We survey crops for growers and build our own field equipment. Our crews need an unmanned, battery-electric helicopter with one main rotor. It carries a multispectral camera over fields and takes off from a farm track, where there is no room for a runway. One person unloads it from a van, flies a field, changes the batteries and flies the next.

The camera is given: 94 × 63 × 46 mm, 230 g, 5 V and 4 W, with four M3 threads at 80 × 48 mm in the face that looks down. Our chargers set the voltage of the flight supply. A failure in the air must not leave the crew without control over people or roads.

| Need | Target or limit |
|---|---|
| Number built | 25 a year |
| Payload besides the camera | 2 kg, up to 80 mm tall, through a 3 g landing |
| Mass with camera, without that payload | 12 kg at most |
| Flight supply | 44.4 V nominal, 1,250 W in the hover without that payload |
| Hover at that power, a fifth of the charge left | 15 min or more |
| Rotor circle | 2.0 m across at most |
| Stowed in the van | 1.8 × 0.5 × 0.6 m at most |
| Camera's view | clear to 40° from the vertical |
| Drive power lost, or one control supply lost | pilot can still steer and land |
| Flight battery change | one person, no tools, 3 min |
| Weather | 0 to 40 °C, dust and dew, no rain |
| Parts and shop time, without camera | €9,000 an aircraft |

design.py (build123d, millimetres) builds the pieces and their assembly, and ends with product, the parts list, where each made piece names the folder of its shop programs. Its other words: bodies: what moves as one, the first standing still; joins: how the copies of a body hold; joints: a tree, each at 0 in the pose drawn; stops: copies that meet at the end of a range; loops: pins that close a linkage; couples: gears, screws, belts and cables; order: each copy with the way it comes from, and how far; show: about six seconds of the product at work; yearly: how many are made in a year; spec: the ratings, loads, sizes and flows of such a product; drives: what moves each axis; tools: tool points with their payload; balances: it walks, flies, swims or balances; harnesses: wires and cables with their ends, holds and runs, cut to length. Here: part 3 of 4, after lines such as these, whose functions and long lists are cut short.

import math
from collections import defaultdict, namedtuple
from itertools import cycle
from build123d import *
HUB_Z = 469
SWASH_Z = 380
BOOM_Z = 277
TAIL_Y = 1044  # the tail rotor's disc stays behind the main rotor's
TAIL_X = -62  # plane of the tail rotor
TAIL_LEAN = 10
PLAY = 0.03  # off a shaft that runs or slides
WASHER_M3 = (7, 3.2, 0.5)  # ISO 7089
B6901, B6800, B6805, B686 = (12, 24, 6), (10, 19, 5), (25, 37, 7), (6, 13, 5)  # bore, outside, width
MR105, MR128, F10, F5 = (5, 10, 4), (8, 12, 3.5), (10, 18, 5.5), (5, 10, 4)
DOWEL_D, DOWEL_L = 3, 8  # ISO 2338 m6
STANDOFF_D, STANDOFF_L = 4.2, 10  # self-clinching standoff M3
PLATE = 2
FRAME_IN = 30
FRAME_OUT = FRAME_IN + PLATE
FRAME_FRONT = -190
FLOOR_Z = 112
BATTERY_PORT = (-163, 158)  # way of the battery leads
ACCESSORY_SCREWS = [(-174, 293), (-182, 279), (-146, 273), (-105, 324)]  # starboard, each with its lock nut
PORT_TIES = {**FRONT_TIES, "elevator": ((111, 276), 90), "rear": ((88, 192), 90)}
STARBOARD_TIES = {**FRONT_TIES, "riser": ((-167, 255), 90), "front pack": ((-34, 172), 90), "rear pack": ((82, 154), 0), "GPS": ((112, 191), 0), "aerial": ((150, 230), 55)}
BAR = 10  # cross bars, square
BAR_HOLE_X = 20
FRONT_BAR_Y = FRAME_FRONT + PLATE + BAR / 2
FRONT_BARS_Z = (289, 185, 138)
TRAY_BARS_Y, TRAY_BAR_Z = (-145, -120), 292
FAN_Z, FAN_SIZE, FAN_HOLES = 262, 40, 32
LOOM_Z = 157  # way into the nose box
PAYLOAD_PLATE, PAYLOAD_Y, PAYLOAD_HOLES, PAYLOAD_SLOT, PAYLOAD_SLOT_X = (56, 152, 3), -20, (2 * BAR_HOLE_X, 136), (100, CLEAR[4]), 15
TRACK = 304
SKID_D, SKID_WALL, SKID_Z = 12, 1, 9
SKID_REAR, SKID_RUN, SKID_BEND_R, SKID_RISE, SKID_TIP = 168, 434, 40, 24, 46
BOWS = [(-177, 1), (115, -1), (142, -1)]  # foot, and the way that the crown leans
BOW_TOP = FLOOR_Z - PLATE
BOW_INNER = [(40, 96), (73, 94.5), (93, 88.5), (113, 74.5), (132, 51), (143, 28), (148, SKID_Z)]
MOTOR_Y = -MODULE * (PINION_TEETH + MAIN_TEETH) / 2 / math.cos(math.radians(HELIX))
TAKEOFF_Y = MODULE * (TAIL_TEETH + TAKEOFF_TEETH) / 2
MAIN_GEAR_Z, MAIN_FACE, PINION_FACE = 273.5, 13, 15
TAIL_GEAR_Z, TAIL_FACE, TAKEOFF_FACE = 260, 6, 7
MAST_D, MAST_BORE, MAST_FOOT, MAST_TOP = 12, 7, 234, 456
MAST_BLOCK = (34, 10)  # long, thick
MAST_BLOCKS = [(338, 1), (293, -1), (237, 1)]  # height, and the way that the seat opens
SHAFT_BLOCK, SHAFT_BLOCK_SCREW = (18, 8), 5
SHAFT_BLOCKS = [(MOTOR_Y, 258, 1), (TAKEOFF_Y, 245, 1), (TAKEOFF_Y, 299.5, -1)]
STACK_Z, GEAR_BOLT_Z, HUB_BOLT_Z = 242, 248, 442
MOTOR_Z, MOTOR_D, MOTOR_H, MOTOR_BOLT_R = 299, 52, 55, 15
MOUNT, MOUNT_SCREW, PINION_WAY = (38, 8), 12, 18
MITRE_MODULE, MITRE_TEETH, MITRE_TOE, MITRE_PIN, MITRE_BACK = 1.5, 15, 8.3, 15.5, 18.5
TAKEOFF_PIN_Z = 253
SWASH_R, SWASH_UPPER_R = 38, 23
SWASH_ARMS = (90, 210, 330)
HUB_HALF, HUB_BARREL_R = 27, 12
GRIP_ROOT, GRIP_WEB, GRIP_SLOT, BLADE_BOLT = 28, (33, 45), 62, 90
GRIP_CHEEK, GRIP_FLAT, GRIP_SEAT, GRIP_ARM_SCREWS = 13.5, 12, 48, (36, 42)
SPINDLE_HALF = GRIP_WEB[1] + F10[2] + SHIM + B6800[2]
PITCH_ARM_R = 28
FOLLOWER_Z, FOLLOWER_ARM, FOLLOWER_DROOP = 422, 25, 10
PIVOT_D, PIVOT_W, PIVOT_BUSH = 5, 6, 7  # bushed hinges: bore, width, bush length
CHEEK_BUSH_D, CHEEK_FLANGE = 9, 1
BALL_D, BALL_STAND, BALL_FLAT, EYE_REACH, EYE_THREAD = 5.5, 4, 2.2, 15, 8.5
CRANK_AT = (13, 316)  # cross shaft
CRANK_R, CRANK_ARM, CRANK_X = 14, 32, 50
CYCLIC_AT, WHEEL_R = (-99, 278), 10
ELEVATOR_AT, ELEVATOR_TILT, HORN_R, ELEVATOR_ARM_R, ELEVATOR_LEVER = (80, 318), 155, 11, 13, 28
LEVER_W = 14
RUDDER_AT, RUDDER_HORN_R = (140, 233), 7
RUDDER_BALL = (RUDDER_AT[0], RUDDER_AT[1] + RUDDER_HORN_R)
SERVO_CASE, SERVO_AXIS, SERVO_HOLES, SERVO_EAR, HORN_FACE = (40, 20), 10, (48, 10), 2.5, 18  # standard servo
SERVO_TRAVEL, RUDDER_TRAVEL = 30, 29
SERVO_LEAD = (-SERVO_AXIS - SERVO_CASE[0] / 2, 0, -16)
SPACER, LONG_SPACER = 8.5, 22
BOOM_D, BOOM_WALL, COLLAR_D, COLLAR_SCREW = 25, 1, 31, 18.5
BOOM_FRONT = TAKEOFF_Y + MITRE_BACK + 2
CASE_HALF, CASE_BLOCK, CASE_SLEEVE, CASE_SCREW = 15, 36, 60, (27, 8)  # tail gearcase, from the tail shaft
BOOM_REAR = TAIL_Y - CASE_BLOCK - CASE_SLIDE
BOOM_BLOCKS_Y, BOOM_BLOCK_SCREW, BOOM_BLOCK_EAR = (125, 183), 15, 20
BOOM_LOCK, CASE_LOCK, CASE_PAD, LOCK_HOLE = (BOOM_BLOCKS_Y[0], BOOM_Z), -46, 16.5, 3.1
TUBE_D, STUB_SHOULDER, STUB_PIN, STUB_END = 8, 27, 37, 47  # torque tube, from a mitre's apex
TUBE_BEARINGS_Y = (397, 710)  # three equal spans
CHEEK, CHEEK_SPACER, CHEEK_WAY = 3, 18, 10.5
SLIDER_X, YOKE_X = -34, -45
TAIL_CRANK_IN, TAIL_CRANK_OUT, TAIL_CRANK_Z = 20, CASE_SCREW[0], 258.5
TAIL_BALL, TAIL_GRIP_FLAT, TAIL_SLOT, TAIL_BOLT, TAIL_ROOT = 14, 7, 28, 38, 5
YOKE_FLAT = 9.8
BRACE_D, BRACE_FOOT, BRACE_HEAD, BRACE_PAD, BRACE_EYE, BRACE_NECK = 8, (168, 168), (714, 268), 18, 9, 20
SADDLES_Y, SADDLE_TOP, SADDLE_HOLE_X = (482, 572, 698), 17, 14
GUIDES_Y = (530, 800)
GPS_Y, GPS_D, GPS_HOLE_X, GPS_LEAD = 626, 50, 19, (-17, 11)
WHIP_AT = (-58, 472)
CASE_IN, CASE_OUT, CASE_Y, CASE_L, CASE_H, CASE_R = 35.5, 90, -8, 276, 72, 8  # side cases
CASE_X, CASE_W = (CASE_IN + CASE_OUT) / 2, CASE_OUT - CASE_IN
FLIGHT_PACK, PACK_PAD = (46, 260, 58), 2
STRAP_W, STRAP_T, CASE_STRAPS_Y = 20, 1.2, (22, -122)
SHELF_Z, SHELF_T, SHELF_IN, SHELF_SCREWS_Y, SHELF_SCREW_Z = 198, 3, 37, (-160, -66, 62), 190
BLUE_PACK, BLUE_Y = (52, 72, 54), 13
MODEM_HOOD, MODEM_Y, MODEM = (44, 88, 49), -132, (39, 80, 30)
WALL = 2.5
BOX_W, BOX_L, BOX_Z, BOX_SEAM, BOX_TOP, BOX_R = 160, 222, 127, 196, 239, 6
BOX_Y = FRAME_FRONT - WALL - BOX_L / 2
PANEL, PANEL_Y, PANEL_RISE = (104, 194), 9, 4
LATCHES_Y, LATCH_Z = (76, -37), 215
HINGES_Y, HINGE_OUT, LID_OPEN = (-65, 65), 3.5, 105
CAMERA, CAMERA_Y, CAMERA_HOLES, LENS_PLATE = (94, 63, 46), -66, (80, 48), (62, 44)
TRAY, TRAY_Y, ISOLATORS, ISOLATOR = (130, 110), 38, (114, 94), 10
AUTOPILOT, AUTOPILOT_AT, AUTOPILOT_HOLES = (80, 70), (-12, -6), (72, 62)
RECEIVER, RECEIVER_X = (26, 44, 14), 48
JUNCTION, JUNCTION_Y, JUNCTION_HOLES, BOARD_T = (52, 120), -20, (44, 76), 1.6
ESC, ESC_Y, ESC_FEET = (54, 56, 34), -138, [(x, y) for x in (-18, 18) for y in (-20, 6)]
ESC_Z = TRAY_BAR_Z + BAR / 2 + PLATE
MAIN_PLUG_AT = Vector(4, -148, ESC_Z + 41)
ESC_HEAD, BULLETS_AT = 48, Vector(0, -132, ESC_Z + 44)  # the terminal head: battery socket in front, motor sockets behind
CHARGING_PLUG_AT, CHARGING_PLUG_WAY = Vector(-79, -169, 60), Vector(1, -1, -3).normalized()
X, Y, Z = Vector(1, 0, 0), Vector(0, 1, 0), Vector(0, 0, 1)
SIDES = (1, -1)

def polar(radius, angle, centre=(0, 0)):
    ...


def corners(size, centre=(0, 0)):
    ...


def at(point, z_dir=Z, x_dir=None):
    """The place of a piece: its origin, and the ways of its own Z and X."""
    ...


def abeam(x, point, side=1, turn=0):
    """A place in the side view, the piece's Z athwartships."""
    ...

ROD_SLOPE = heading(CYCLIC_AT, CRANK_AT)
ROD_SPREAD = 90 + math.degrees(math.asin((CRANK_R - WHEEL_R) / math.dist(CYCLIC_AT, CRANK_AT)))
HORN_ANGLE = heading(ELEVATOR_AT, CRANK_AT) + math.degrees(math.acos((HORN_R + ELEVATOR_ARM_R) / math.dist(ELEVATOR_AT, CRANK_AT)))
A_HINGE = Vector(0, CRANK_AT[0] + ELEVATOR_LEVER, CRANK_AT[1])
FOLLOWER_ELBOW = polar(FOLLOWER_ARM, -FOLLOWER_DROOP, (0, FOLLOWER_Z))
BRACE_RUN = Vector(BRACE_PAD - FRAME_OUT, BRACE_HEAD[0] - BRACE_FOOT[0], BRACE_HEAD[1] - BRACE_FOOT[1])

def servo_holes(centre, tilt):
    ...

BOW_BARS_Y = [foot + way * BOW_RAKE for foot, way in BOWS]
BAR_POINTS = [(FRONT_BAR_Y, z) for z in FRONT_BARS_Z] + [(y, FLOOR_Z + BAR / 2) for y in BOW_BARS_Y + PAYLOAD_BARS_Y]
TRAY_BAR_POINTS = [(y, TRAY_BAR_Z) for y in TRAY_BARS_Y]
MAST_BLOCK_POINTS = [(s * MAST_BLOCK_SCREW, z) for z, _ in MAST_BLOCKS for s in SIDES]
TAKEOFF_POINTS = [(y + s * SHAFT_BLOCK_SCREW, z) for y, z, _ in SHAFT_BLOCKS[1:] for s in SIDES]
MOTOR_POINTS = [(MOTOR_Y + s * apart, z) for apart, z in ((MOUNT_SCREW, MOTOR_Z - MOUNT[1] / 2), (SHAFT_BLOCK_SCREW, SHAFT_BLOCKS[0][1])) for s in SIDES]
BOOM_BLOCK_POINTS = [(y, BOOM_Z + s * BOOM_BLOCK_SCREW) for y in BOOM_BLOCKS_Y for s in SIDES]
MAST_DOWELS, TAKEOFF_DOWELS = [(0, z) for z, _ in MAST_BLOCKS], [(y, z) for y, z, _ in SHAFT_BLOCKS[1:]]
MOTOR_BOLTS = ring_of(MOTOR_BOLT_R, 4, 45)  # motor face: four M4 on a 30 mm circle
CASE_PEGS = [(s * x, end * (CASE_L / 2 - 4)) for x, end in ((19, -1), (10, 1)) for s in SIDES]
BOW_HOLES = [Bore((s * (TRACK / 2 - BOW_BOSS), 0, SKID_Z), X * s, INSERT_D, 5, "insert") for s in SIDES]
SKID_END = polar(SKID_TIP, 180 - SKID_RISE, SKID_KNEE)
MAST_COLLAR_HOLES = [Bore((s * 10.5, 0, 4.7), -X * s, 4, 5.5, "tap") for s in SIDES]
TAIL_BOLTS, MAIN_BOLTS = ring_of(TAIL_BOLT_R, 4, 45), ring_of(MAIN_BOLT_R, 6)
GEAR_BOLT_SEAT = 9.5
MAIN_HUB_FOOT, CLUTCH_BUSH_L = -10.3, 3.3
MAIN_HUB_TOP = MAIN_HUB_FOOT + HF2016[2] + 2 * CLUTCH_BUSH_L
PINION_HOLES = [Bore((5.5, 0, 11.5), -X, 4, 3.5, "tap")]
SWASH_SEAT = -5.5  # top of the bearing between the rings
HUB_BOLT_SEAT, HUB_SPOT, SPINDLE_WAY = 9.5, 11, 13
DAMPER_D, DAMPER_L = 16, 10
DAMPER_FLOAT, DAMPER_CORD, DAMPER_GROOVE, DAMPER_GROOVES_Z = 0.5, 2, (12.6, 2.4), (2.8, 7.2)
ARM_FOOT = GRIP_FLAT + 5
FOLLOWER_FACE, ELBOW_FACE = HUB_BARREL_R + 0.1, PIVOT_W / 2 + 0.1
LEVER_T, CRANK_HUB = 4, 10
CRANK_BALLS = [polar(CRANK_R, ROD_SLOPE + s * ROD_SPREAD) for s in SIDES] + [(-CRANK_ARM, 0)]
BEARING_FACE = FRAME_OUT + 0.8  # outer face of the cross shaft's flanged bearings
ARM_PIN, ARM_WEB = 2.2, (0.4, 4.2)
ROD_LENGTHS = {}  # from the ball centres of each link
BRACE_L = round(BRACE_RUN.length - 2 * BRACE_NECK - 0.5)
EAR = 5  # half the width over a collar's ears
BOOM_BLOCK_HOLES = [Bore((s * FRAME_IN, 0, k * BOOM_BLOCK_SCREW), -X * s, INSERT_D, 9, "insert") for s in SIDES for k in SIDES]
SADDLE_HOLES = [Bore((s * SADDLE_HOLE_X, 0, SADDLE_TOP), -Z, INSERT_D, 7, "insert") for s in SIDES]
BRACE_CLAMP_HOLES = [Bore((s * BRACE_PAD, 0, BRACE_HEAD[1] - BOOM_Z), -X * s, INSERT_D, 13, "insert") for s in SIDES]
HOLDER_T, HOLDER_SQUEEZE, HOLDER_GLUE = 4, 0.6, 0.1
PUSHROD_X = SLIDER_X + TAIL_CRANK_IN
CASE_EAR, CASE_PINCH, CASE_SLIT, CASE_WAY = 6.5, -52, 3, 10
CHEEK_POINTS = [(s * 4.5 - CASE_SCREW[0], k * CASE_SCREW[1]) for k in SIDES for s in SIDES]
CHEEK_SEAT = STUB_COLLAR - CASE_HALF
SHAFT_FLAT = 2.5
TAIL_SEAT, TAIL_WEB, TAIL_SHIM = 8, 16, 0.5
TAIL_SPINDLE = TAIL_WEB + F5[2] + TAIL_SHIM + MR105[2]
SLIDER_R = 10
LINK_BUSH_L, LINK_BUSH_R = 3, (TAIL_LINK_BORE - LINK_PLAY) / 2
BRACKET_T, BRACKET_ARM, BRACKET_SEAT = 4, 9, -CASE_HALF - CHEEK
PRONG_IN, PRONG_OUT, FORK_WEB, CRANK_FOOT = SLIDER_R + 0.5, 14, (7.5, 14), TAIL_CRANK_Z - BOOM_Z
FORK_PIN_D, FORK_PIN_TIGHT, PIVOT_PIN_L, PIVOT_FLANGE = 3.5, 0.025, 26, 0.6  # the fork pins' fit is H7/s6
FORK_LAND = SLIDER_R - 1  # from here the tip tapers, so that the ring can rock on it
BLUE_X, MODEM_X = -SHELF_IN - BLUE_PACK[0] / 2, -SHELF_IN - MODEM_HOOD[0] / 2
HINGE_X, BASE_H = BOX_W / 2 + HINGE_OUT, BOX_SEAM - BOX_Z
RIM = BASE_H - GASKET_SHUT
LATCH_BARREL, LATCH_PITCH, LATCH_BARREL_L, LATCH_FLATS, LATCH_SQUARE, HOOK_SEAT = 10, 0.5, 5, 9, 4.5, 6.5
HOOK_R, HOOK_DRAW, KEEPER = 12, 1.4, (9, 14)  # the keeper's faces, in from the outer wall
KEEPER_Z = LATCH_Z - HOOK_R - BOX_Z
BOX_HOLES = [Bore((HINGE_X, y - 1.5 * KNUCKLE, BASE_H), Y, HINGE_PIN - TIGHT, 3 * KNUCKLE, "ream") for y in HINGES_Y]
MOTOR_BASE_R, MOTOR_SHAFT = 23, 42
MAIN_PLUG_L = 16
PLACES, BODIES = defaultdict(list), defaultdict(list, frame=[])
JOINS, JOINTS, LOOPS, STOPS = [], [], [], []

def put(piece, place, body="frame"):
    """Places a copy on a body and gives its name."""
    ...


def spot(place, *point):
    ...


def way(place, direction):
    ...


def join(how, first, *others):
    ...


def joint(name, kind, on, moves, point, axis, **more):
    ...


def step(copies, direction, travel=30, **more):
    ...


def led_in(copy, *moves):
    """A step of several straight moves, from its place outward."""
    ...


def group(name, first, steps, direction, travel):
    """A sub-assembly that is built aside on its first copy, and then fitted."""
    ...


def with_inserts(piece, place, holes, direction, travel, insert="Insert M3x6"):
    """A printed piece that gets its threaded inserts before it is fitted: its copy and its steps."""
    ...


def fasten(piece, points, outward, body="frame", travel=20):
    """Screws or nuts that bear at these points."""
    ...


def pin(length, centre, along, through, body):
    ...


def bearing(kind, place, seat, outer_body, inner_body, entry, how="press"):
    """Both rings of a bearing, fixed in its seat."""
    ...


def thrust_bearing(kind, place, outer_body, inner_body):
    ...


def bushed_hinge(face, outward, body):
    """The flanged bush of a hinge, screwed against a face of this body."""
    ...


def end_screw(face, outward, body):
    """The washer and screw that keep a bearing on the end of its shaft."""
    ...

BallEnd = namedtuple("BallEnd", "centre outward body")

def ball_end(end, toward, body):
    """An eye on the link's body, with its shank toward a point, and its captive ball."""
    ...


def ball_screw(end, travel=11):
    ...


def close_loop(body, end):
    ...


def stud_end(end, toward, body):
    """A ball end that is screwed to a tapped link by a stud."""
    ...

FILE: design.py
def link(body, rod, first, second, swing="lean"):
    """A rod between two bodies, and the steps that fit its ball ends; it swings freely about the balls' screws."""
    span = second.centre - first.centre
    along, tapped = span.normalized(), rod == "Tail pushrod"
    length = ROD_LENGTHS[rod] = math.floor(span.length - 2 * (EYE_REACH if tapped else EYE_REACH - 7))
    copy = put(rod, at(first.centre + (span - along * length) / 2, along), body)
    steps = []
    for end, other, out in ((first, second, -along), (second, first, along)):
        steps += stud_end(end, other.centre, body) if tapped else step(ball_end(end, other.centre, body), out)
    joint(body, "ball", first.body, body, first.centre, along, range={"tilt": [-8, 8], "lean": [-8, 8], "turn": [-8, 8], swing: [-40, 40]})
    close_loop(body, second)
    return copy, steps


def hung_link(body, rod, first, second, swing="lean"):
    """A link that is made up aside and screwed on by its first ball."""
    return group(body, *link(body, rod, first, second, swing), first.outward, 30) + ball_screw(first)


def frame_screws(points, side, piece="Screw M3x8"):
    return fasten(piece, [(side * FRAME_OUT, *point) for point in points], X * side)


def dowels(points, side, blocks):
    """Dowels that are driven through a side frame into the ends of blocks."""
    steps = fasten("Dowel", [(side * (FRAME_OUT - DOWEL_L), *point) for point in points], X * side)
    for dowel, copy in zip(steps[0]["put"], blocks):
        join("press", dowel, copy)
    return steps


def servo(name, place, horn, horn_turn, travel, case="Servo"):
    """A servo with its horn: the copies of the unit, and the steps that fit the horn."""
    axis = way(place, Z)
    unit = [put(case + " case", place), put(case + " output", place, name)]
    copy = put(horn, place * Rot(0, 0, horn_turn), name)
    joint(name, "hinge", "frame", name, spot(place, 0, 0, 10), -X, range=[-travel, travel])
    return unit, step(copy, axis) + fasten("Screw M3x8", [spot(place, 0, 0, HORN_FACE)], axis, name)


def fit_blocks():
    frame = put("Port frame", abeam(FRAME_IN, (0, 0)))
    steps = [{"put": [frame]}] + bearing("Flanged bearing", abeam(BEARING_FACE, CRANK_AT, -1), frame, "frame", "cross shaft", X)
    steps += fasten("Battery grommet", [(FRAME_IN, *BATTERY_PORT)], -X)
    for z, up in MAST_BLOCKS:
        place = at((0, 0, z), Z * up, X)
        copy = put("Mast block", place)
        seat = place * Pos(0, 0, MAST_BLOCK[1] / 2 - B6901[2])
        steps += group(f"mast block {z}", copy, bearing("Mast bearing", seat, copy, "frame", "rotor", Z * up), -X, 40) + dowels([(0, z)], 1, [copy])
    for y, z in BAR_POINTS:
        steps += step(put("Cross bar", at((0, y, z), Y if y == FRONT_BAR_Y else Z, X)), -X) + frame_screws([(y, z)], 1)
    return steps


def fit_mast():
    stack, main = Pos(0, 0, STACK_Z), Pos(0, 0, MAIN_GEAR_Z)
    hub = put("Main gear hub", main, "rotor")
    clutch = put("Roller clutch", main * Pos(0, 0, MAIN_HUB_FOOT + CLUTCH_BUSH_L), "rotor")
    bushes = [put("Clutch bush", main * Pos(0, 0, z), "rotor") for z in (MAIN_HUB_FOOT, MAIN_HUB_TOP - CLUTCH_BUSH_L)]
    race_sleeve = put("Clutch sleeve", stack, "rotor")
    join("press", hub, clutch, *bushes)
    wheel = step(clutch, Z) + step(bushes[0], -Z) + step(bushes[1], Z) + step(put("Main gear", main, "rotor"), -Z)
    wheel += fasten("Screw M3x8", [(*p, MAIN_GEAR_Z - 1.5) for p in MAIN_BOLTS], -Z, "rotor")
    tail = step(put("Tail drive gear", Pos(0, 0, TAIL_GEAR_Z), "rotor"), Z) + fasten("Screw M3x8", [(*p, TAIL_GEAR_Z + 1) for p in TAIL_BOLTS], Z, "rotor")
    gears = group("main gear", hub, wheel, -Z, 60) + group("tail drive gear", put("Tail gear hub", stack, "rotor"), tail, -Z, 40)
    steps = group("gear stack", race_sleeve, gears, -X, 100) + step(put("Mast", Pos(0, 0, MAST_FOOT), "rotor"), Z, 120)
    steps += frame_screws(MAST_BLOCK_POINTS, 1) + cross_bolt(GEAR_BOLT_SEAT, GEAR_BOLT_Z)
    top = Pos(0, 0, MAST_BLOCKS[0][0] + MAST_BLOCK[1] / 2)
    steps += step(put("Mast collar", top, "rotor"), Z, 125)
    for hole in MAST_COLLAR_HOLES:
        steps += fasten("Set screw M4x4", [spot(top, 0, 0, hole.at[2]) - hole.along * ((MAST_D - PLAY) / 2 + 4)], -hole.along, "rotor", 8)
    joint("rotor", "hinge", "frame", "rotor", (0, 0, MAST_BLOCKS[0][0]), -Z)
    return steps


def cross_bolt(seat, z):
    return fasten("Cross bolt", [(-seat, 0, z)], -X, "rotor", 40) + fasten("Lock nut M4", [(seat, 0, z)], X, "rotor", 8)


def shaft_block(index, body):
    y, z, up = SHAFT_BLOCKS[index]
    place = at((0, y, z), Z * up, X)
    copy = put("Shaft block", place)
    seat = place * Pos(0, 0, SHAFT_BLOCK[1] / 2 - B686[2])
    return group(f"shaft block {index + 1}", copy, bearing("Shaft bearing", seat, copy, "frame", body, Z * up), -Z * up, 20)


TAKEOFF_BLOCKS = ["Shaft block-1", "Shaft block-2"]


def fit_takeoff():
    apex = at((0, TAKEOFF_Y, BOOM_Z), Z, Y)
    spur, mitre = put("Take-off gear", Pos(0, TAKEOFF_Y, TAIL_GEAR_Z), "take-off"), put("Mitre gear", apex, "take-off")
    steps = step(spur, -Z) + pin(14, Vector(0, TAKEOFF_Y, TAKEOFF_PIN_Z), Y, spur, "take-off")
    steps += step(mitre, Z) + pin(12, spot(apex, 0, 0, MITRE_PIN), Y, mitre, "take-off") + shaft_block(1, "take-off") + shaft_block(2, "take-off")
    joint("take-off", "hinge", "frame", "take-off", (0, TAKEOFF_Y, SHAFT_BLOCKS[1][1]), Z)
    steps = group("take-off", put("Take-off shaft", apex, "take-off"), steps, Y, 160)
    return steps + dowels(TAKEOFF_DOWELS, 1, TAKEOFF_BLOCKS) + frame_screws(TAKEOFF_POINTS, 1)


def fit_motor():
    place = Pos(0, MOTOR_Y, MOTOR_Z)
    steps = step([put("Motor stator", place), put("Motor bell", place, "motor"), put("Motor cap", place, "motor")], Z, 60)
    steps += fasten("Bolt M4x16", [spot(place, *p, -MOUNT[1]) for p in MOTOR_BOLTS], -Z)
    pinion = at((0, MOTOR_Y, MAIN_GEAR_Z), Z, -Y)
    steps += step(put("Pinion", pinion, "motor"), -Z, 45) + fasten("Set screw M4x4", [spot(pinion, SHAFT_FLAT + 4, 0, PINION_HOLES[0].at[2])], -Y, "motor")
    steps += shaft_block(0, "motor")
    joint("motor", "hinge", "frame", "motor", place.position, Z)
    return group("motor", put("Motor mount", place * Pos(0, 0, -MOUNT[1] / 2)), steps, -Y, 60) + frame_screws(MOTOR_POINTS, 1)


def swash_ball(angle):
    outward = Vector(polar(1, angle))
    return BallEnd(outward * SWASH_R + Z * SWASH_Z, outward, "lower ring")


def fit_cross_shaft():
    place, rear = abeam(0, CRANK_AT), swash_ball(SWASH_ARMS[0])
    arm = put("Elevator lever", place, "cross shaft")
    steps = step(arm, X, 70) + pin(10, place.position, Z, arm, "cross shaft")
    steps += group("A-link", put("A-link", at(A_HINGE, rear.centre - A_HINGE, X), "A-link"), stud_end(rear, A_HINGE, "A-link"), Z, 30)
    for s in SIDES:
        steps += bushed_hinge(A_HINGE + X * s * LEVER_W / 2, X * s, "cross shaft")
    joint("cross shaft", "hinge", "frame", "cross shaft", (FRAME_IN, *CRANK_AT), X, range=[-29, 29])
    joint("A-link", "hinge", "cross shaft", "A-link", A_HINGE, X, range=[-32, 32])
    close_loop("A-link", rear)
    return group("cross shaft", put("Cross shaft", place, "cross shaft"), steps, -X, 100)


def cyclic_servo(name, side):
    place = abeam(side * FRAME_OUT, CYCLIC_AT, side, ROD_SLOPE)
    unit, horn = servo(name + " servo", place, "Servo wheel", 0, SERVO_TRAVEL)
    holes = servo_holes(CYCLIC_AT, ROD_SLOPE)
    steps = step(unit, X * side, 40) + fasten("Screw M3x10", [(side * (FRAME_OUT + SERVO_EAR), *p) for p in holes], X * side)
    return steps + fasten("Lock nut M3", [(side * FRAME_IN, *p) for p in holes], -X * side, travel=8) + horn


RUDDER_SERVO = abeam(FRAME_IN - LONG_SPACER, RUDDER_AT, -1)
ELEVATOR_SERVO = abeam(SPACER + SERVO_EAR - FRAME_IN, ELEVATOR_AT, -1, ELEVATOR_TILT)


def fit_port_servos():
    unit, horn = servo("tail servo", RUDDER_SERVO, "Tail servo arm", -90, RUDDER_TRAVEL, "Tail servo")
    holes, ears = servo_holes(RUDDER_AT, 0), FRAME_IN - LONG_SPACER
    steps = fasten("Screw M3x35", [(FRAME_OUT, *p) for p in holes], X, travel=40) + step([put("Servo post", abeam(ears, p)) for p in holes], -X, 40)
    steps += step(unit, -X, 60) + fasten("Lock nut M3", [(ears - SERVO_EAR, *p) for p in holes], -X)
    return steps + horn + cyclic_servo("port", 1)


def pinch(y):
    """The screw and nut that draw a collar shut, each on a washer."""
    z = BOOM_Z - COLLAR_SCREW
    steps = fasten("Washer M3", [(-EAR, y, z)], -X, travel=8) + fasten("Screw M3x16", [(-EAR - WASHER_M3[2], y, z)], -X, travel=50)
    return steps + fasten("Washer M3", [(EAR, y, z)], X, travel=35) + fasten("Lock nut M3", [(EAR + WASHER_M3[2], y, z)], X, travel=35)

def fit_starboard_frame():
    blocks = sum((with_inserts("Boom block", Pos(0, y, BOOM_Z), BOOM_BLOCK_HOLES, -X, 70)[1] for y in BOOM_BLOCKS_Y), [])
    frame = put("Starboard frame", abeam(-FRAME_OUT, (0, 0)))
    steps = bearing("Flanged bearing", abeam(-BEARING_FACE, CRANK_AT), frame, "frame", "cross shaft", -X) + cyclic_servo("starboard", -1)
    unit, horn = servo("elevator servo", ELEVATOR_SERVO, "Servo arm", ELEVATOR_TILT - HORN_ANGLE, SERVO_TRAVEL)
    holes = servo_holes(ELEVATOR_AT, ELEVATOR_TILT)
    steps += frame_screws(holes, -1, "Screw M3x20") + step([put("Spacer", abeam(-FRAME_IN, p)) for p in holes], X)
    steps += step(unit, X) + fasten("Lock nut M3", [(ELEVATOR_SERVO.position.X, *p) for p in holes], X) + horn
    shelf = [(y, SHELF_SCREW_Z) for y in SHELF_SCREWS_Y]
    steps += step(put("Shelf", Pos(0, 0, SHELF_Z)), -X) + fasten("Screw M3x10", [(-FRAME_OUT - SHELF_T, *p) for p in shelf], -X)
    steps += frame_screws(ACCESSORY_SCREWS, -1) + fasten("Lock nut M3", [(-FRAME_IN, *p) for p in shelf + ACCESSORY_SCREWS], X)
    steps += fasten("Battery grommet", [(-FRAME_IN, *BATTERY_PORT)], X)
    steps = blocks + group("starboard frame", frame, steps, -X, 70)
    steps += dowels(MAST_DOWELS + TAKEOFF_DOWELS, -1, [f"Mast block-{k}" for k in (1, 2, 3)] + TAKEOFF_BLOCKS)
    steps += frame_screws(MAST_BLOCK_POINTS + BAR_POINTS + TAKEOFF_POINTS + MOTOR_POINTS, -1)
    for s in SIDES:
        steps += frame_screws(BOOM_BLOCK_POINTS[:1], s, "Canopy post") + frame_screws(BOOM_BLOCK_POINTS[1:], s, "Screw M3x10")
    return steps


def fit_board(piece, centre, holes, plate, z):
    """A board on standoffs that are clinched into a plate from below."""
    points, seat = corners(holes, centre), z - PLATE + STANDOFF_L
    standoffs = [put("Standoff", Pos(*p, z - PLATE)) for p in points]
    join("press", plate, *standoffs)
    return step(standoffs, -Z, 15) + step(put(piece, Pos(*centre, seat)), Z) + fasten("Screw M3x6", [(*p, seat + BOARD_T) for p in points], Z)


def fit_landing_gear():
    floor = group("floor", put("Floor plate", Pos(0, 0, BOW_TOP)), fit_board("Junction board", (0, JUNCTION_Y), JUNCTION_HOLES, "Floor plate-1", FLOOR_Z), -Z, 50)
    skids = [put("Skid", Pos(s * TRACK / 2, SKID_REAR, SKID_Z)) for s in SIDES]
    steps = sum((with_inserts("Bow", at((0, y, 0), Z, X * lean), BOW_HOLES, Y, SKID_REAR - y + 20, "Insert M3x4")[1] for y, lean in BOWS), [])
    for s in SIDES:
        steps += fasten("Set screw M3x3", [(s * (TRACK - SKID_D) / 2 - s * 3, y, SKID_Z) for y, _ in BOWS], -X * s)
    for s, skid in zip(SIDES, skids):
        for point, out in (((0, 0), Y), (SKID_END, Vector(0, *polar(1, 180 - SKID_RISE)))):
            plug = put("Skid plug", at((s * TRACK / 2, SKID_REAR + point[0], SKID_Z + point[1]), out))
            join("glue", plug, skid)
            steps += step(plug, out)
    screws = fasten("Screw M3x20", [(s * BAR_HOLE_X, y, BOW_INNER[0][1]) for s in SIDES for y in BOW_BARS_Y], -Z, travel=25)
    return floor + group("landing gear", skids, steps, -Z, 40) + screws


PAYLOAD_Z = BOW_TOP - SPACER - PAYLOAD_PLATE[2]


def fit_payload_plate():
    points = corners(PAYLOAD_HOLES, (0, PAYLOAD_Y))
    steps = fasten("Spacer", [(*p, BOW_TOP) for p in points], -Z) + step(put("Payload plate", Pos(0, PAYLOAD_Y, PAYLOAD_Z)), -Z)
    return steps + fasten("Screw M3x20", [(*p, PAYLOAD_Z) for p in points], -Z, travel=25)


def pitch_rod_ends(k):
    s = SIDES[k - 1]
    return BallEnd(Vector(0, -s * SWASH_UPPER_R, SWASH_Z), -Y * s, "upper ring"), BallEnd(Vector(0, -s * PITCH_ARM_R, HUB_Z), -X * s, f"grip {k}")


def fit_swashplate():
    centre = Pos(0, 0, SWASH_Z)
    upper, lower = put("Upper swash ring", centre, "upper ring"), put("Lower swash ring", centre, "lower ring")
    ball = [put("Swash ball seat", centre, "upper ring"), put("Swash ball", centre, "swash ball")]
    seat = bearing("Swash bearing", centre * Pos(0, 0, SWASH_SEAT - B6805[2]), lower, "lower ring", "upper ring", Z, "glue")
    join("glue", upper, ball[0], "Swash bearing inner-1")
    joint("collective", "slide", "rotor", "swash ball", centre.position, Z, range=[-12, 12])
    joint("cyclic", "ball", "swash ball", "upper ring", centre.position, Z, range={"tilt": [-10, 10], "lean": [-10, 10], "turn": [0, 0]})
    joint("swash bearing", "hinge", "upper ring", "lower ring", spot(centre, 0, 0, SWASH_SEAT - B6805[2] / 2), Z)
    rods = sum((hung_link(f"pitch rod {k}", "Pitch rod", *pitch_rod_ends(k), "tilt") for k in (1, 2)), [])
    return group("swashplate", upper, step(ball, Z) + rods + group("lower ring", lower, seat, -Z, 30), Z, 110) + ball_screw(swash_ball(SWASH_ARMS[0]))


def fit_controls():
    arm = put("Elevator arm", abeam(-BEARING_FACE, CRANK_AT, -1, HORN_ANGLE + 180), "cross shaft")
    across = Vector(0, *polar(1, HORN_ANGLE + 90))
    steps = step(arm, -X) + pin(10, Vector(-BEARING_FACE - ARM_PIN, *CRANK_AT), across, arm, "cross shaft")
    steps += step(put("Crank spacer", abeam(BEARING_FACE, CRANK_AT), "cross shaft"), X)
    x = ELEVATOR_SERVO.position.X - HORN_FACE - BALL_STAND
    ends = [BallEnd(Vector(x, *polar(r, HORN_ANGLE, centre)), -X, body) for r, centre, body in ((HORN_R, ELEVATOR_AT, "elevator servo"), (-ELEVATOR_ARM_R, CRANK_AT, "cross shaft"))]
    steps += hung_link("elevator rod", "Elevator rod", *ends) + ball_screw(ends[1])
    for name, s, angle in (("port", 1, SWASH_ARMS[2]), ("starboard", -1, SWASH_ARMS[1])):
        body, out, place = name + " bellcrank", X * s, abeam(s * CRANK_X, CRANK_AT, s)
        crank = put(name.capitalize() + " bellcrank", place, body)
        seats = [bearing("Small bearing", place * Pos(0, 0, z), crank, body, "cross shaft", entry, "glue") for z, entry in ((-MR105[2], out), (-CRANK_HUB, -out))]
        joint(body, "hinge", "cross shaft", body, spot(place, 0, 0, -2), -X, range=[-52, 52])
        foot = BallEnd(Vector(s * (CRANK_X - LEVER_T - BALL_STAND), *CRANK_BALLS[2]) + Vector(0, *CRANK_AT), -out, body)
        steps += group(body, crank, sum(seats, []) + hung_link(name + " swash rod", "Swash rod", foot, swash_ball(angle), "tilt"), out, 30)
        steps += end_screw(place.position, out, "cross shaft") + ball_screw(swash_ball(angle))
        x = s * (CRANK_X + BALL_STAND)
        for rod, k, ball in zip(("upper", "lower"), SIDES, CRANK_BALLS):
            wheel = BallEnd(Vector(x, *polar(WHEEL_R, ROD_SLOPE + k * ROD_SPREAD, CYCLIC_AT)), out, name + " servo")
            horn = BallEnd(Vector(x, *ball) + Vector(0, *CRANK_AT), out, body)
            steps += hung_link(f"{name} {rod} rod", "Push-pull rod", wheel, horn) + ball_screw(horn)
    return steps


def fit_head():
    centre = Vector(0, 0, HUB_Z)
    steps = []
    for s in SIDES:
        place = at(centre + X * s * (HUB_HALF - DAMPER_L), X * s)
        damper = put("Damper", place, "rotor")
        cords = sum((step(put("O-ring", place * Pos(0, 0, z), "rotor"), X * s * end, 10) for z, end in zip(DAMPER_GROOVES_Z, (-1, 1))), [])
        steps += group(damper + " with O-rings", damper, cords, X * s, 30)
    steps += step(put("Spindle", at(centre, X), "rotor"), X, 100)
    for k, s in enumerate(SIDES, 1):
        body, out, place = f"grip {k}", X * s, at(centre, X * s, Y * s)
        grip = put("Main grip", place, body)
        inner = bearing("Grip bearing", place * Pos(0, 0, GRIP_ROOT), grip, body, "rotor", -out) + step(put("Pitch arm", at(centre, Z, out), body), -Y * s)
        inner += fasten("Screw M3x10", [spot(place, -ARM_FOOT, 0, z) for z in GRIP_ARM_SCREWS], -Y * s, body)
        steps += step(put("Grip shim", place * Pos(0, 0, HUB_HALF), "rotor"), out, 40) + group(body, grip, inner, out, 60)
        steps += thrust_bearing("Grip thrust", place * Pos(0, 0, GRIP_WEB[1]), body, "rotor")
        steps += step(put("Grip shim", place * Pos(0, 0, GRIP_WEB[1] + F10[2]), "rotor"), out, 60)
        steps += bearing("Grip bearing", place * Pos(0, 0, SPINDLE_HALF - B6800[2]), grip, body, "rotor", out)
        steps += fasten("Washer M6", [spot(place, 0, 0, SPINDLE_HALF)], out, "rotor", 60) + fasten("Screw M6x12", [spot(place, 0, 0, SPINDLE_HALF + 1.6)], out, "rotor", 60)
        joint(f"pitch {k}", "hinge", "rotor", body, spot(place, 0, 0, GRIP_WEB[0]), -out, range=[-12, 20])
    screws = []
    for k, s in enumerate(SIDES, 1):
        arm, leg = f"follower arm {k}", f"follower link {k}"
        pivot, elbow = Vector(0, 0, FOLLOWER_Z), Vector(s * FOLLOWER_ELBOW[0], 0, FOLLOWER_ELBOW[1])
        ball = BallEnd(Vector(s * SWASH_UPPER_R, 0, SWASH_Z), X * s, "upper ring")
        knee = group(leg, put("Follower link", at(elbow, ball.centre - elbow, Y), leg), stud_end(ball, elbow, leg), -Y * s, 20)
        knee += bushed_hinge(elbow + Y * s * ELBOW_FACE, -Y * s, arm)
        steps += group(arm, put("Follower arm", at(pivot, (elbow - pivot).cross(Y * s), elbow - pivot), arm), knee, Y * s, 50)
        steps += bushed_hinge(pivot + Y * s * HUB_BARREL_R, Y * s, "rotor")
        screws += ball_screw(ball) + ball_screw(pitch_rod_ends(k)[1])
        joint(arm, "hinge", "rotor", arm, pivot + Y * s * (FOLLOWER_FACE + PIVOT_W / 2), Y * s, range=[-32, 32])
        joint(leg, "hinge", arm, leg, elbow, Y * s, range=[-32, 32])
        close_loop(leg, ball)
    return group("head", put("Rotor hub", Pos(centre), "rotor"), steps, Z, 110) + cross_bolt(HUB_BOLT_SEAT, HUB_BOLT_Z) + screws


REAR_MITRE = at((0, TAIL_Y, BOOM_Z), -Y, X) * Rot(0, 0, TAIL_LEAN)
TAIL_AXLE = abeam(0, (TAIL_Y, BOOM_Z), 1, -TAIL_LEAN)  # Z along the tail shaft, Y along the upper blade
TAIL_PIVOT = Vector(SLIDER_X, TAIL_Y - TAIL_CRANK_OUT, BOOM_Z)
PUSHROD_ENDS = BallEnd(Vector(PUSHROD_X, *RUDDER_BALL), -X, "tail servo"), BallEnd(TAIL_PIVOT + X * TAIL_CRANK_IN + Z * (CRANK_FOOT - BALL_STAND), -Z, "tail crank")


def clamp_on_boom(y, piece, holes):
    place, travel = Pos(0, y, BOOM_Z), BOOM_REAR - y + 20
    if holes:
        copy, steps = with_inserts(piece, place, holes, Y, travel)
    else:
        copy = put(piece, place)
        steps = step(copy, Y, travel)
    join("clamp", copy, "Boom-1")
    return steps + pinch(y)


def fit_boom():
    front, body = at((0, TAKEOFF_Y, BOOM_Z), Y, -Z), "torque tube"
    boom, shaft = put("Boom", at((0, BOOM_FRONT, BOOM_Z), Y, X)), put("Torque tube", front * Pos(0, 0, STUB_SHOULDER), body)
    inside = []
    for k, y in enumerate(TUBE_BEARINGS_Y, 1):
        holder = put("Bearing holder", at((0, y - HOLDER_T / 2, BOOM_Z), Y))
        inside += group(f"tube bearing {k}", holder, bearing("Thin bearing", at((0, y - MR128[2] / 2, BOOM_Z), Y), holder, "frame", body, Y, "glue"), Y, TAIL_Y - y)
        join("glue", shaft, f"Thin bearing inner-{k}")
        join("press", holder, boom)
    for apex in (front, REAR_MITRE):
        stub = put("Tube stub", apex, body)
        join("glue", stub, shaft)
        inside += step(stub, way(apex, -Z)) + pin(8, spot(apex, 0, 0, STUB_PIN), way(apex, X), stub, body)
    steps = group(body, shaft, inside, Y, TAIL_Y)
    clamps = [(y, "Boom saddle", SADDLE_HOLES) for y in SADDLES_Y] + [(y, "Pushrod guide", []) for y in GUIDES_Y]
    for clamp in sorted(clamps + [(BRACE_HEAD[0], "Brace clamp", BRACE_CLAMP_HOLES)]):
        steps += clamp_on_boom(*clamp)
    pushrod, ends = link("tail pushrod", "Tail pushrod", *PUSHROD_ENDS)
    steps += step(pushrod, (PUSHROD_ENDS[1].centre - PUSHROD_ENDS[0].centre).normalized(), TAIL_Y) + ends
    plug, case = put("Boom plug", front * Pos(0, 0, MITRE_BACK)), put("Tail case", Pos(0, TAIL_Y, BOOM_Z))
    join("glue", plug, boom)
    join("clamp", case, boom)
    for name, copy, apex in (("boom plug", plug, front), ("tail case", case, REAR_MITRE)):
        out, gear = way(apex, -Z), put("Mitre gear", apex, body)
        steps += group(name, copy, bearing("Shaft bearing", apex * Pos(0, 0, MITRE_BACK), copy, "frame", body, out), out, 60)
        steps += step(gear, out) + pin(12, spot(apex, 0, 0, MITRE_PIN), way(apex, X), gear, body)
    steps += fasten("Screw M3x12", [(CASE_EAR, TAIL_Y + CASE_PINCH, BOOM_Z - COLLAR_SCREW)], X)
    steps += fasten("Screw M3x6", [(0, TAIL_Y + CASE_LOCK, BOOM_Z + CASE_PAD)], Z)
    joint(body, "hinge", "frame", body, spot(front, 0, 0, MITRE_BACK + 2), -Y)
    join("clamp", boom, "Boom block-1", "Boom block-2")
    locks = sum((frame_screws([BOOM_LOCK], s, "Screw M3x25") for s in SIDES), [])
    return group("boom", boom, steps, Y, 170) + locks + sum((pinch(y + BOOM_BLOCK_EAR) for y in BOOM_BLOCKS_Y), [])


def fit_braces():
    steps = []
    for name, s in (("port", 1), ("starboard", -1)):
        foot, head = Vector(s * (FRAME_OUT + BRACE_EYE / 2), *BRACE_FOOT), Vector(s * (BRACE_PAD + BRACE_EYE / 2), *BRACE_HEAD)
        along, flat = (head - foot).normalized(), Vector(0, BRACE_RUN.Y, BRACE_RUN.Z)
        brace = put("Brace", at((foot + head - along * BRACE_L) / 2, along))
        ends = [put("Brace end", at(foot, X * s, flat)), put("Brace end", at(head, -X * s, -flat))]
        ferrules = [put("Brace ferrule", at((foot + head + out * BRACE_L) / 2, -out)) for out in (-along, along)]
        join("glue", brace, *ferrules, *ends)
        fittings = sum((step(copy, out) for pair in (ferrules, ends) for copy, out in zip(pair, (-along, along))), [])
        steps += group(name + " brace", brace, fittings, X * s, 30)
        steps += fasten("Screw M3x16", [end + X * s * BRACE_EYE / 2 for end in (foot, head)], X * s)
        steps += fasten("Lock nut M3", [(s * FRAME_IN, *BRACE_FOOT)], -X * s)
    return steps


def fit_tail_shaft():
    gear = put("Mitre gear", TAIL_AXLE, "tail rotor")
    shaft = step(gear, X) + pin(12, spot(TAIL_AXLE, 0, 0, MITRE_PIN), way(TAIL_AXLE, X), gear, "tail rotor")
    shaft += step(put("Tail spacer", TAIL_AXLE * Pos(0, 0, -MITRE_BACK), "tail rotor"), -X, 90)
    for name, s in (("port", 1), ("starboard", -1)):
        place = abeam(s * CASE_HALF, (TAIL_Y, BOOM_Z), s)
        cheek = put("Tail cheek", place)
        seat = bearing("Shaft bearing", place * Pos(0, 0, CHEEK_SEAT - B686[2]), cheek, "frame", "tail rotor", -X * s)
        shaft += group(name + " cheek", cheek, seat, X * s, 70)
    shaft += step(put("Cheek post", abeam(0, (TAIL_Y + CHEEK_SPACER, BOOM_Z))), Y)
    for s in SIDES:
        shaft += fasten("Screw M3x8", [(s * (CASE_HALF + CHEEK), TAIL_Y + CHEEK_SPACER, BOOM_Z)], X * s)
    steps = group("tail shaft", put("Tail shaft", TAIL_AXLE, "tail rotor"), shaft, Y, 50)
    face, holes = CASE_HALF + CHEEK, [(TAIL_Y + y, BOOM_Z + z) for y, z in CHEEK_POINTS]
    steps += step(put("Fin", abeam(face, (TAIL_Y, BOOM_Z))), X) + fasten("Screw M3x10", [(face + PLATE, *p) for p in holes], X)
    steps += step(put("Crank bracket", Pos(0, TAIL_PIVOT.Y, BOOM_Z)), -X) + fasten("Screw M3x12", [(-face - BRACKET_T, *p) for p in holes], -X)
    joint("tail rotor", "hinge", "frame", "tail rotor", spot(TAIL_AXLE, 0, 0, -MITRE_BACK - 2), -X)
    return steps


def fit_tail_crank():
    body = "tail crank"
    crank, seats, spacers = put("Tail crank", Pos(TAIL_PIVOT), body), [], []
    for s in SIDES:  # the bearings go in from inside the fork, where their flanges keep them
        place = at(TAIL_PIVOT + Z * s * (PRONG_IN - PIVOT_FLANGE), Z * s)
        pair = [put("Pivot bearing outer", place, body), put("Pivot bearing inner", place)]
        join("press", pair[0], crank)
        seats.append({"put": pair, "path": [-Z * s * 4, -Y * 20]})
        spacers.append(put("Pivot spacer", at(TAIL_PIVOT + Z * s * BRACKET_ARM / 2, Z * s)))
    pivot = put("Pivot pin", Pos(TAIL_PIVOT - Z * PIVOT_PIN_L / 2))
    join("press", pivot, "Crank bracket-1")
    joint(body, "hinge", "frame", body, TAIL_PIVOT - Z * (PRONG_IN + 1), Z, range=[-9.5, 9.5])
    return group(body, crank, seats, -X, 40) + step(spacers, -Y, 15) + step(pivot, Z)


def fit_tail_rotor():
    ring_place, yoke_place = abeam(SLIDER_X, (TAIL_Y, BOOM_Z), 1, -90), TAIL_AXLE * Pos(0, 0, YOKE_X)
    bush, ring, yoke = put("Slider sleeve", ring_place, "slider"), put("Slider ring", ring_place, "slider ring"), put("Pitch yoke", yoke_place, "slider")
    seats = sum((bearing("Thin bearing", ring_place * Pos(0, 0, z), ring, "slider ring", "slider", entry, "glue") for z, entry in ((0, X), (-MR128[2], -X))), [])
    join("press", yoke, bush)
    steps = group("slider", bush, group("slider ring", ring, seats, -X, 30) + step(yoke, -X), -X, 60)
    joint("tail slider", "turn-slide", "tail rotor", "slider", ring_place.position, X, range={"slide": [-4.5, 4.5], "turn": [-1, 4]})
    joint("slider ring", "hinge", "slider", "slider ring", ring_place.position, X)

    for s in SIDES:
        steps += fasten("Fork pin", [ring_place.position], Z * s, "tail crank", 12)
        join("press", steps[-1]["put"][0], "Tail crank-1")
    LOOPS.append({"between": ["slider ring", "tail crank"], "type": "ball", "at": ring_place.position - Z * (FORK_LAND + SLIDER_R) / 2, "axis": Z})
    steps += ball_screw(PUSHROD_ENDS[0], 40) + ball_screw(PUSHROD_ENDS[1])

    centre, chord = spot(TAIL_AXLE, 0, 0, TAIL_X), way(TAIL_AXLE, X)
    hub, links = [], []
    for k, s in enumerate(SIDES, 1):
        body, out, side = f"tail grip {k}", way(TAIL_AXLE, Y) * s, chord * s
        place = at(centre, out, side)
        grip = put("Tail grip", place, body)
        hub += group(body, grip, bearing("Small bearing", place * Pos(0, 0, TAIL_SEAT), grip, body, "tail rotor", -out), out, 30)
        hub += thrust_bearing("Tail thrust", place * Pos(0, 0, TAIL_WEB), body, "tail rotor")
        hub += step(put("Tail shim", place * Pos(0, 0, TAIL_WEB + F5[2]), "tail rotor"), out, 40)
        hub += bearing("Small bearing", place * Pos(0, 0, TAIL_SPINDLE - MR105[2]), grip, body, "tail rotor", out, "glue")
        hub += end_screw(centre + out * TAIL_SPINDLE, out, "tail rotor")
        joint(f"tail pitch {k}", "hinge", "tail rotor", body, centre + out * 10, out, range=[-24, 24])
        hub += bolt_blade("Tail blade", f"tail blade {k}", at(centre + out * TAIL_BOLT, X, out), body, grip)

        ball = BallEnd(spot(place, TAIL_GRIP_FLAT + BALL_STAND, 0, TAIL_BALL), side, body)
        face, name = spot(yoke_place, s * YOKE_FLAT, s * TAIL_BALL, 0), f"tail link {k}"
        links += step([put("Tail link", at(ball.centre, side, X), name), put("Tail link ball", at(ball.centre, side), body)], side, 8) + ball_screw(ball)
        links += step(put("Link bush", at(face, side), "slider"), side, 5) + fasten("Screw M2x8", [face + side * LINK_BUSH_L], side, "slider", 9)
        joint(name, "hinge", "slider", name, face + side, side, range=[-3, 1])
        close_loop(name, ball)
    steps += group("tail rotor", put("Tail hub", at(centre, way(TAIL_AXLE, Y), chord), "tail rotor"), hub, -X, 30)
    return steps + fasten("Set screw M4x4", [centre + chord * (SHAFT_FLAT + 4)], chord, "tail rotor") + links


FOLD = {"Main blade": [-126, 110], "Tail blade": [-110, 96]}  # until an edge meets the bottom of the fork


def bolt_blade(piece, body, place, grip_body, grip):
    """A blade in its fork; the bolt and its lock nut pinch the root."""
    copy, up = put(piece, place, body), way(place, Z)
    steps = step(copy, way(place, X), 40)
    if piece == "Main blade":
        head, seat, bolt, nut = up, GRIP_CHEEK + CHEEK_FLANGE, "Blade bolt", "Lock nut M5"
        for s in SIDES:
            steps += fasten("Cheek bush", [place.position + up * s * GRIP_CHEEK], up * s, grip_body)
    else:
        head, seat, bolt, nut = -up, TAIL_GRIP_FLAT, "Tail blade bolt", "Lock nut M3"
    steps += fasten(bolt, [place.position + head * seat], head, grip_body, 45) + fasten(nut, [place.position - head * seat], -head, grip_body, 12)
    joint(body + " lag", "hinge", grip_body, body, place.position, up, range=FOLD[piece], holds_by=[copy, grip])
    return steps


def fit_main_blades():
    return sum((bolt_blade("Main blade", f"blade {k}", at((s * BLADE_BOLT, 0, HUB_Z), Z, X * s), f"grip {k}", f"Main grip-{k}") for k, s in enumerate(SIDES, 1)), [])


DECK_Z = BOOM_Z + SADDLE_TOP  # underside of the plates on the boom


def fit_aerials():
    puck = Pos(0, GPS_Y, DECK_Z + PLATE)
    gps = step([put("GPS base", puck), put("GPS dome", puck)], Z) + fasten("Screw M3x8", [(s * GPS_HOLE_X, GPS_Y, DECK_Z) for s in SIDES], -Z)
    whip = step(put("Whip aerial", Pos(*WHIP_AT, DECK_Z)), -Z) + fasten("Aerial nut", [(*WHIP_AT, DECK_Z + PLATE)], Z)
    steps = group("GPS", put("GPS plate", Pos(0, GPS_Y, DECK_Z)), gps, Z, 30) + group("whip", put("Aerial plate", Pos(0, SADDLES_Y[0], DECK_Z)), whip, Z, 30)
    return steps + fasten("Screw M3x8", [(s * SADDLE_HOLE_X, y, DECK_Z + PLATE) for s in SIDES for y in SADDLES_Y], Z)


def fit_controller():
    place = Pos(0, ESC_Y, ESC_Z)
    steps = step([put("Cross bar", Pos(0, y, z)) for y, z in TRAY_BAR_POINTS], -Z)
    steps += fasten("Screw M3x8", [(s * BAR_HOLE_X, y, ESC_Z) for s in SIDES for y in TRAY_BARS_Y], Z)
    steps += step([put("Speed controller", place), put("Controller cap", place), put("Main plug", at(MAIN_PLUG_AT, -Y, X))], Z)
    steps += fasten("Screw M3x8", [spot(place, *p, -PLATE) for p in ESC_FEET], -Z)
    steps = group("controller", put("Controller tray", place * Pos(0, 0, -PLATE)), steps, Z, 70) + frame_screws(TRAY_BAR_POINTS, 1) + frame_screws(TRAY_BAR_POINTS, -1)
    back, holes = FRAME_FRONT + PLATE, corners((FAN_HOLES, FAN_HOLES), (0, FAN_Z))
    fan = step(put("Fan", at((0, back, FAN_Z), Y, X)), Y) + fasten("Screw M3x18", [(x, FRAME_FRONT, z) for x, z in holes], -Y)
    fan += fasten("Lock nut M3", [(x, back + 10, z) for x, z in holes], Y) + fasten("Loom grommet", [(0, back, LOOM_Z)], Y)
    steps += group("front plate", put("Front plate", at((0, back, 0), -Y, X)), fan, -Y, 40)
    return steps + fasten("Screw M3x8", [(s * BAR_HOLE_X, FRAME_FRONT, FRONT_BARS_Z[0]) for s in SIDES], -Y)


BOX_FLOOR = BOX_Z + 2 * WALL
TRAY_TOP = BOX_FLOOR + ISOLATOR + PLATE


def fit_nose_box():
    box, tray_y = put("Nose box", Pos(0, BOX_Y, BOX_Z)), BOX_Y + TRAY_Y
    gasket, wall = put("Lid gasket", Pos(0, BOX_Y, BOX_Z + RIM)), FRAME_FRONT - 2 * WALL
    keepers = fasten("Keeper pin", [(KEEPER[1] - BOX_W / 2, BOX_Y + y, BOX_Z + KEEPER_Z) for y in LATCHES_Y], -X)
    join("press", box, *keepers[0]["put"])
    join("glue", gasket, box)
    upper, lower = ([Vector(s * BAR_HOLE_X, wall, z) for s in SIDES] for z in FRONT_BARS_Z[1:])
    steps = group("nose box", box, keepers + step(gasket, Z), -Y, 30) + led_in(put("Box bar", Pos(0, wall - BAR / 2, FRONT_BARS_Z[1])), -Y * 6, Z * 30)
    steps += fasten("Screw M3x25", [p - Y * BAR for p in upper], -Y, travel=30)
    steps += fasten("Washer M3", lower, -Y) + fasten("Screw M3x16", [p - Y * WASHER_M3[2] for p in lower], -Y, travel=30)
    feet = corners(ISOLATORS, (0, tray_y))
    steps += step([put("Isolator", Pos(*p, BOX_FLOOR)) for p in feet] + [put("Camera", Pos(0, BOX_Y + CAMERA_Y, BOX_FLOOR))], Z, 100)
    steps += fasten("Screw M3x8", [(*p, BOX_Z) for p in feet], -Z) + fasten("Screw M3x10", [(*p, BOX_Z) for p in corners(CAMERA_HOLES, (0, BOX_Y + CAMERA_Y))], -Z)
    tray, receiver = put("Avionics tray", Pos(0, tray_y, TRAY_TOP - PLATE)), put("Receiver", Pos(RECEIVER_X, tray_y, TRAY_TOP))
    join("glue", receiver, tray)
    avionics = fit_board("Autopilot board", (AUTOPILOT_AT[0], tray_y + AUTOPILOT_AT[1]), AUTOPILOT_HOLES, tray, TRAY_TOP) + step(receiver, Z)
    steps += group("avionics", tray, avionics, Z, 100) + fasten("Screw M3x6", [(*p, TRAY_TOP) for p in feet], Z)

    lid, panel = put("Box lid", Pos(0, BOX_Y, BOX_SEAM), "lid"), put("Top panel", Pos(0, BOX_Y + PANEL_Y, BOX_TOP + PANEL_RISE), "lid")
    join("glue", panel, lid)
    latches = step(panel, Z)
    joint("lid", "hinge", "frame", "lid", (HINGE_X, BOX_Y + HINGES_Y[0], BOX_SEAM), Y, range=[0, LID_OPEN], after={"latch 1": 90, "latch 2": 90}, holds_by="hand")
    STOPS.extend({"joint": "lid", "at": angle, "between": [lid, rest]} for angle, rest in ((0, gasket), (LID_OPEN, box)))
    for k, y in enumerate(LATCHES_Y, 1):
        body, place = f"latch {k}", abeam(-BOX_W / 2, (BOX_Y + y, LATCH_Z), -1)
        unit = [put("Latch body", place, "lid"), put("Latch stud", place, body)]
        back = spot(place, 0, 0, -HOOK_SEAT - PLATE)
        latches += step(unit, -X) + fasten("Latch nut", [spot(place, 0, 0, -WALL)], X, "lid") + step(put("Latch hook", place * Pos(0, 0, -HOOK_SEAT - PLATE), body), X)
        latches += fasten("Washer M3", [back], X, body) + fasten("Screw M3x6", [back + X * WASHER_M3[2]], X, body)
        joint(body, "hinge", "lid", body, place.position, X, range=[0, 90], holds_by=unit)
        STOPS.extend({"joint": body, "at": angle, "between": unit} for angle in (0, 90))
    pins = [put("Hinge pin", at((HINGE_X, BOX_Y + hole.at[1], BOX_SEAM), Y)) for hole in BOX_HOLES]
    join("press", box, *pins)
    hooked = {"put": ["@lid"], "turn": {"at": (HOOK_SEAT + PLATE - BOX_W / 2, BOX_Y, BOX_SEAM), "axis": -Y, "angle": 2.6}, "path": [-X * 3, Z * 60]}
    return steps + [{"group": "lid", "steps": [{"put": [lid]}] + latches}, hooked] + step(pins, -Y, 35)


def strap(piece, x, y, z, *loads):
    copy = put(piece, at((x, y, z), Z, X * math.copysign(1, x)))
    join("tie", copy, *loads)
    return [{"put": [copy], "in_place": "tied"}]


def fit_modem():
    place = Pos(MODEM_X, MODEM_Y, SHELF_Z)
    cover = put("Modem hood", place)
    return group("modem", cover, step(put("Modem", place), -Z, 40), Z, 8) + strap("Modem strap", MODEM_X, MODEM_Y, SHELF_Z - SHELF_T, cover, "Shelf-1")


def fit_batteries():
    steps = []
    for s in SIDES:
        place = Pos(s * CASE_X, CASE_Y, FLOOR_Z)
        inside, pegs = place * Pos(0, 0, PLATE), [spot(place, *p, 0) for p in CASE_PEGS]
        case, floor, cushion = put("Side case", inside), put("Case floor", place), put("Pack pad", inside)
        module = fasten("Insert M3x6", [peg + Z * PLATE for peg in pegs], -Z, travel=10)
        join("press", case, *module[0]["put"])
        join("glue", cushion, floor)
        module += step(put("Flight pack", inside * Pos(0, 0, PACK_PAD)), -Z, 70) + group(floor + " with pad", floor, step(cushion, Z), -Z, 20)
        module += fasten("Peg screw", pegs, -Z)
        steps += [{"group": case, "steps": [{"put": [case]}] + module}] + led_in("@" + case, Z * 2.1, X * s * 80)
        for y in CASE_STRAPS_Y:
            steps += strap("Case strap", s * CASE_X, y, BOW_TOP, case, "Floor plate-1")
    packs = [put("Blue pack", Pos(BLUE_X, BLUE_Y + s * BLUE_PACK[1] / 2, SHELF_Z)) for s in SIDES]
    plate = put("Pack plate", Pos(BLUE_X, BLUE_Y, SHELF_Z + BLUE_PACK[2]))
    for pack in packs:
        steps += led_in(pack, Z * 4.5, -X * 70)
    steps += step(plate, -X, 60) + strap("Pack strap", BLUE_X, BLUE_Y, SHELF_Z - SHELF_T, plate, *packs, "Shelf-1")
    return steps + step(put("Charging plug", at(CHARGING_PLUG_AT, CHARGING_PLUG_WAY, CHARGING_PLUG_WAY.cross(X + Y))), -X)


ORDER = (fit_blocks() + fit_mast() + fit_takeoff() + fit_motor() + fit_cross_shaft() + fit_port_servos() + fit_starboard_frame()
         + fit_landing_gear() + fit_payload_plate() + fit_swashplate() + fit_controls() + fit_head()
         + fit_boom() + fit_tail_shaft() + fit_tail_crank() + fit_tail_rotor() + fit_braces() + fit_aerials()
         + fit_controller() + fit_modem() + fit_batteries() + fit_nose_box() + fit_main_blades())


# ---------------------------------------------------------------- wiring

def wire_end(copy, by, point, out, **more):
    return {"on": copy, "by": by, "at": point, "out": out, **more}


def header(reference, board_copy="Junction board-1"):
    return {"board": board_copy, "ref": reference, "keyed": "a label with the socket's number"}


def servo_lead(copy):
    piece, number = copy.rsplit("-", 1)
    place = PLACES[piece][int(number) - 1]
    return wire_end(copy, "lead", spot(place, *SERVO_LEAD), way(place, -X), row=way(place, Z))


def frame_tie(side, name, bundle, outside=False):
    """A cable tie through a pair of slots in a side frame."""
    point, slope = (PORT_TIES if side > 0 else STARBOARD_TIES)[name]
    x = FRAME_OUT + bundle / 2 if outside else FRAME_IN - bundle / 2
    return {"tie": "Port frame-1" if side > 0 else "Starboard frame-1", "at": (side * x, *point), "along": (0, *polar(1, slope))}


def tube_tie(copy, along, offset):
    """A cable tie round a tube, so far along it."""
    piece, number = copy.rsplit("-", 1)
    place = PLACES[piece][int(number) - 1]
    return {"tie": copy, "at": spot(place, 0, 0, along) + offset, "along": way(place, Z)}


def pin_to_pin(nets, a, b, size, amps):
    """Like-numbered pins of two ends; the supply pair carries the current."""
    signals = cycle(("white", "yellow", "green", "blue", "orange", "violet", "grey", "brown"))
    supply = {"GND": "black", "+5V": "red", "PACK1": "red", "PACK2": "red", **{f"SERVO{k}": "red" for k in (1, 2, 3, 4)}}
    return [[net, f"{a}.{k}", f"{b}.{k}", f"{size} {supply.get(net) or next(signals)}", amps if net in supply else 0.01] for k, net in enumerate(nets, 1) if net]

def servo_wires(channel, a, b):
    return pin_to_pin(["GND", f"SERVO{channel}", f"PWM{channel}"], a, b, "AWG22", 2.5)


PACK_SOCKETS = {"XT90": (6, 42), "XT30": (-10, 47)}  # across and up on the front of each flight pack; pin 1 is minus
MODEM_FACES = [MODEM_Y + s * MODEM[1] / 2 for s in (-1, 1)]
PHASE_Z, SILICONE_10 = MOTOR_Z + 5.5, "AWG10 silicone"
REAR_PLUG_AT, FRONT_PLUG_AT = (-76, 140, 200), (39, -84, 218)  # the front one, outside the port frame
HOVER_AMPS = 28


def pack_socket(number, plug):
    x, z = PACK_SOCKETS[plug]
    return wire_end(f"Flight pack-{number}", plug, spot(PLACES["Flight pack"][number - 1], x, -FLIGHT_PACK[1] / 2, z), -Y, row=Z)


def in_series(load, size, amps, minus):
    """Both flight packs in series on a plug."""
    return [["+44V", "starboard.2", load + ".2", size + " red", amps], ["+22V", "port.2", "starboard.1", size + " black", amps],
            ["0V", "port.1", load + ".1", f"{size} {minus}", amps]]


# Supply rails:
#   44.4 V, 28 A in the hover: both flight packs in series, through the 100 A fuse of each and the hand-pulled main plug, to the speed controller.
#     The charging lead fills both packs in series at 8 A, through the 10 A fuse and the balancer of each.
#   7.4 V, 5.5 A: each blue pack, by its hand-pulled plug, 10 A fuse and diode, to the junction board; the autopilot measures each pack. Through a
#     2.6 A resettable fuse each, the board feeds the port and starboard servos by their looms, and the elevator and tail servos by the rear loom;
#     each servo has its own driver and potentiometer.
#   5 V, 2 A of 3 A: from the junction board to fan (port loom), modem (starboard loom), GPS (its cable) and, by the box loom,
#     the autopilot, which passes it on to camera and receiver.
#   3.3 V, 0.2 A: made on the autopilot board for processor, gyros and barometer.
HARNESSES = [
    {"name": "Main leads", "after": "Charging plug-1",
     "ends": {"port": pack_socket(1, "XT90"), "starboard": pack_socket(2, "XT90"),
              "main": wire_end("Speed controller-1", "XT90", MAIN_PLUG_AT - Y * MAIN_PLUG_L, -Y, drawn="Main plug-1", row=-X)},
     "holds": {"fork": {"at": (-10, -167, 200), "along": Z}, "riser": frame_tie(-1, "riser", 11)},
     "runs": [["starboard", 82, (-44, -172, 159), (-31, -171, 161), "fork"], ["port", 115, (54, -172, 159), (31, -170, 163), (8, -167, 174), "fork"],
              ["fork", 60, "riser", 107, (-18, -172, 295), (-2, -181, 325), "main"]],
     "wires": in_series("main", SILICONE_10, HOVER_AMPS, "red-black")},
    {"name": "Charging lead", "after": "Charging plug-1",
     "ends": {"port": pack_socket(1, "XT30"), "starboard": pack_socket(2, "XT30"),
              "plug": wire_end("Charging plug-1", "XT60", CHARGING_PLUG_AT, -CHARGING_PLUG_WAY, drawn="Charging plug-1")},
     "holds": {"fork": {"at": (-83, -165, 126), "along": Z}},
     "runs": [["port", 165, (31, -159, 151), (0, -160, 138), (-31, -161, 148), (-54, -163, 143), (-74, -165, 142), "fork"],
              {"via": ["starboard", 49, (-78, -161, 155), "fork"], "cover": "red sleeve"}, {"via": ["fork", 70, (-83, -166, 101), "plug"], "cover": "red sleeve"}],
     "wires": in_series("plug", "AWG16 silicone", 8, "black")},
    {"name": "Motor leads", "after": "@controller",
     "ends": {"esc": wire_end("Speed controller-1", "bullet", BULLETS_AT, Y, row=X, pitch=8, amps=100, mm2=6),
              "motor": wire_end("Motor stator-1", "lead", (0, MOTOR_Y - MOTOR_BASE_R, PHASE_Z), -Y, row=X, pitch=6)},
     "runs": [["esc", 68, (0, -100, 336), (0, -100, 318), "motor"]],
     "wires": [[phase, f"esc.{k}", f"motor.{k}", "AWG12 silicone " + colour, 30] for k, phase, colour in ((1, "U", "red"), (2, "V", "black"), (3, "W", "blue"))]},
    {"name": "Rear pack lead", "after": "Charging plug-1",
     "ends": {"pack": wire_end("Blue pack-1", "lead", (-78, BLUE_Y + BLUE_PACK[1], 228), Y),
              "plug": {"by": "JST VH 2", "at": REAR_PLUG_AT, "out": Z, "mates": "Rear pack extension.socket"}},
     "runs": [["pack", 64, "plug"]],
     "wires": pin_to_pin(["GND", "PACK1"], "pack", "plug", "AWG16 silicone", 8)},
    {"name": "Rear pack extension", "after": "@front plate",
     "ends": {"socket": {"by": "JST VH 2", "at": REAR_PLUG_AT, "out": -Z, "mates": "Rear pack lead.plug"}, "board": header("J1")},
     "holds": {"tie": frame_tie(-1, "rear pack", 6)},
     "runs": [["socket", 118, (-58, 140, 165), (-31, 136, 160), "tie", 92, "board"]],
     "wires": pin_to_pin(["GND", "PACK1"], "socket", "board", "AWG16 silicone", 8)},
    {"name": "Front pack lead", "after": "Charging plug-1",
     "ends": {"pack": wire_end("Blue pack-2", "lead", (-52, BLUE_Y - BLUE_PACK[1], 224), -Y),
              "plug": {"by": "JST VH 2", "at": FRONT_PLUG_AT, "out": -Y, "mates": "Front pack extension.socket"}},
     "runs": [{"via": ["pack", 132, (-31, -74, 223), (18, -112, 219), "plug"], "cover": "braid"}],
     "wires": pin_to_pin(["GND", "PACK2"], "pack", "plug", "AWG16 silicone", 8)},
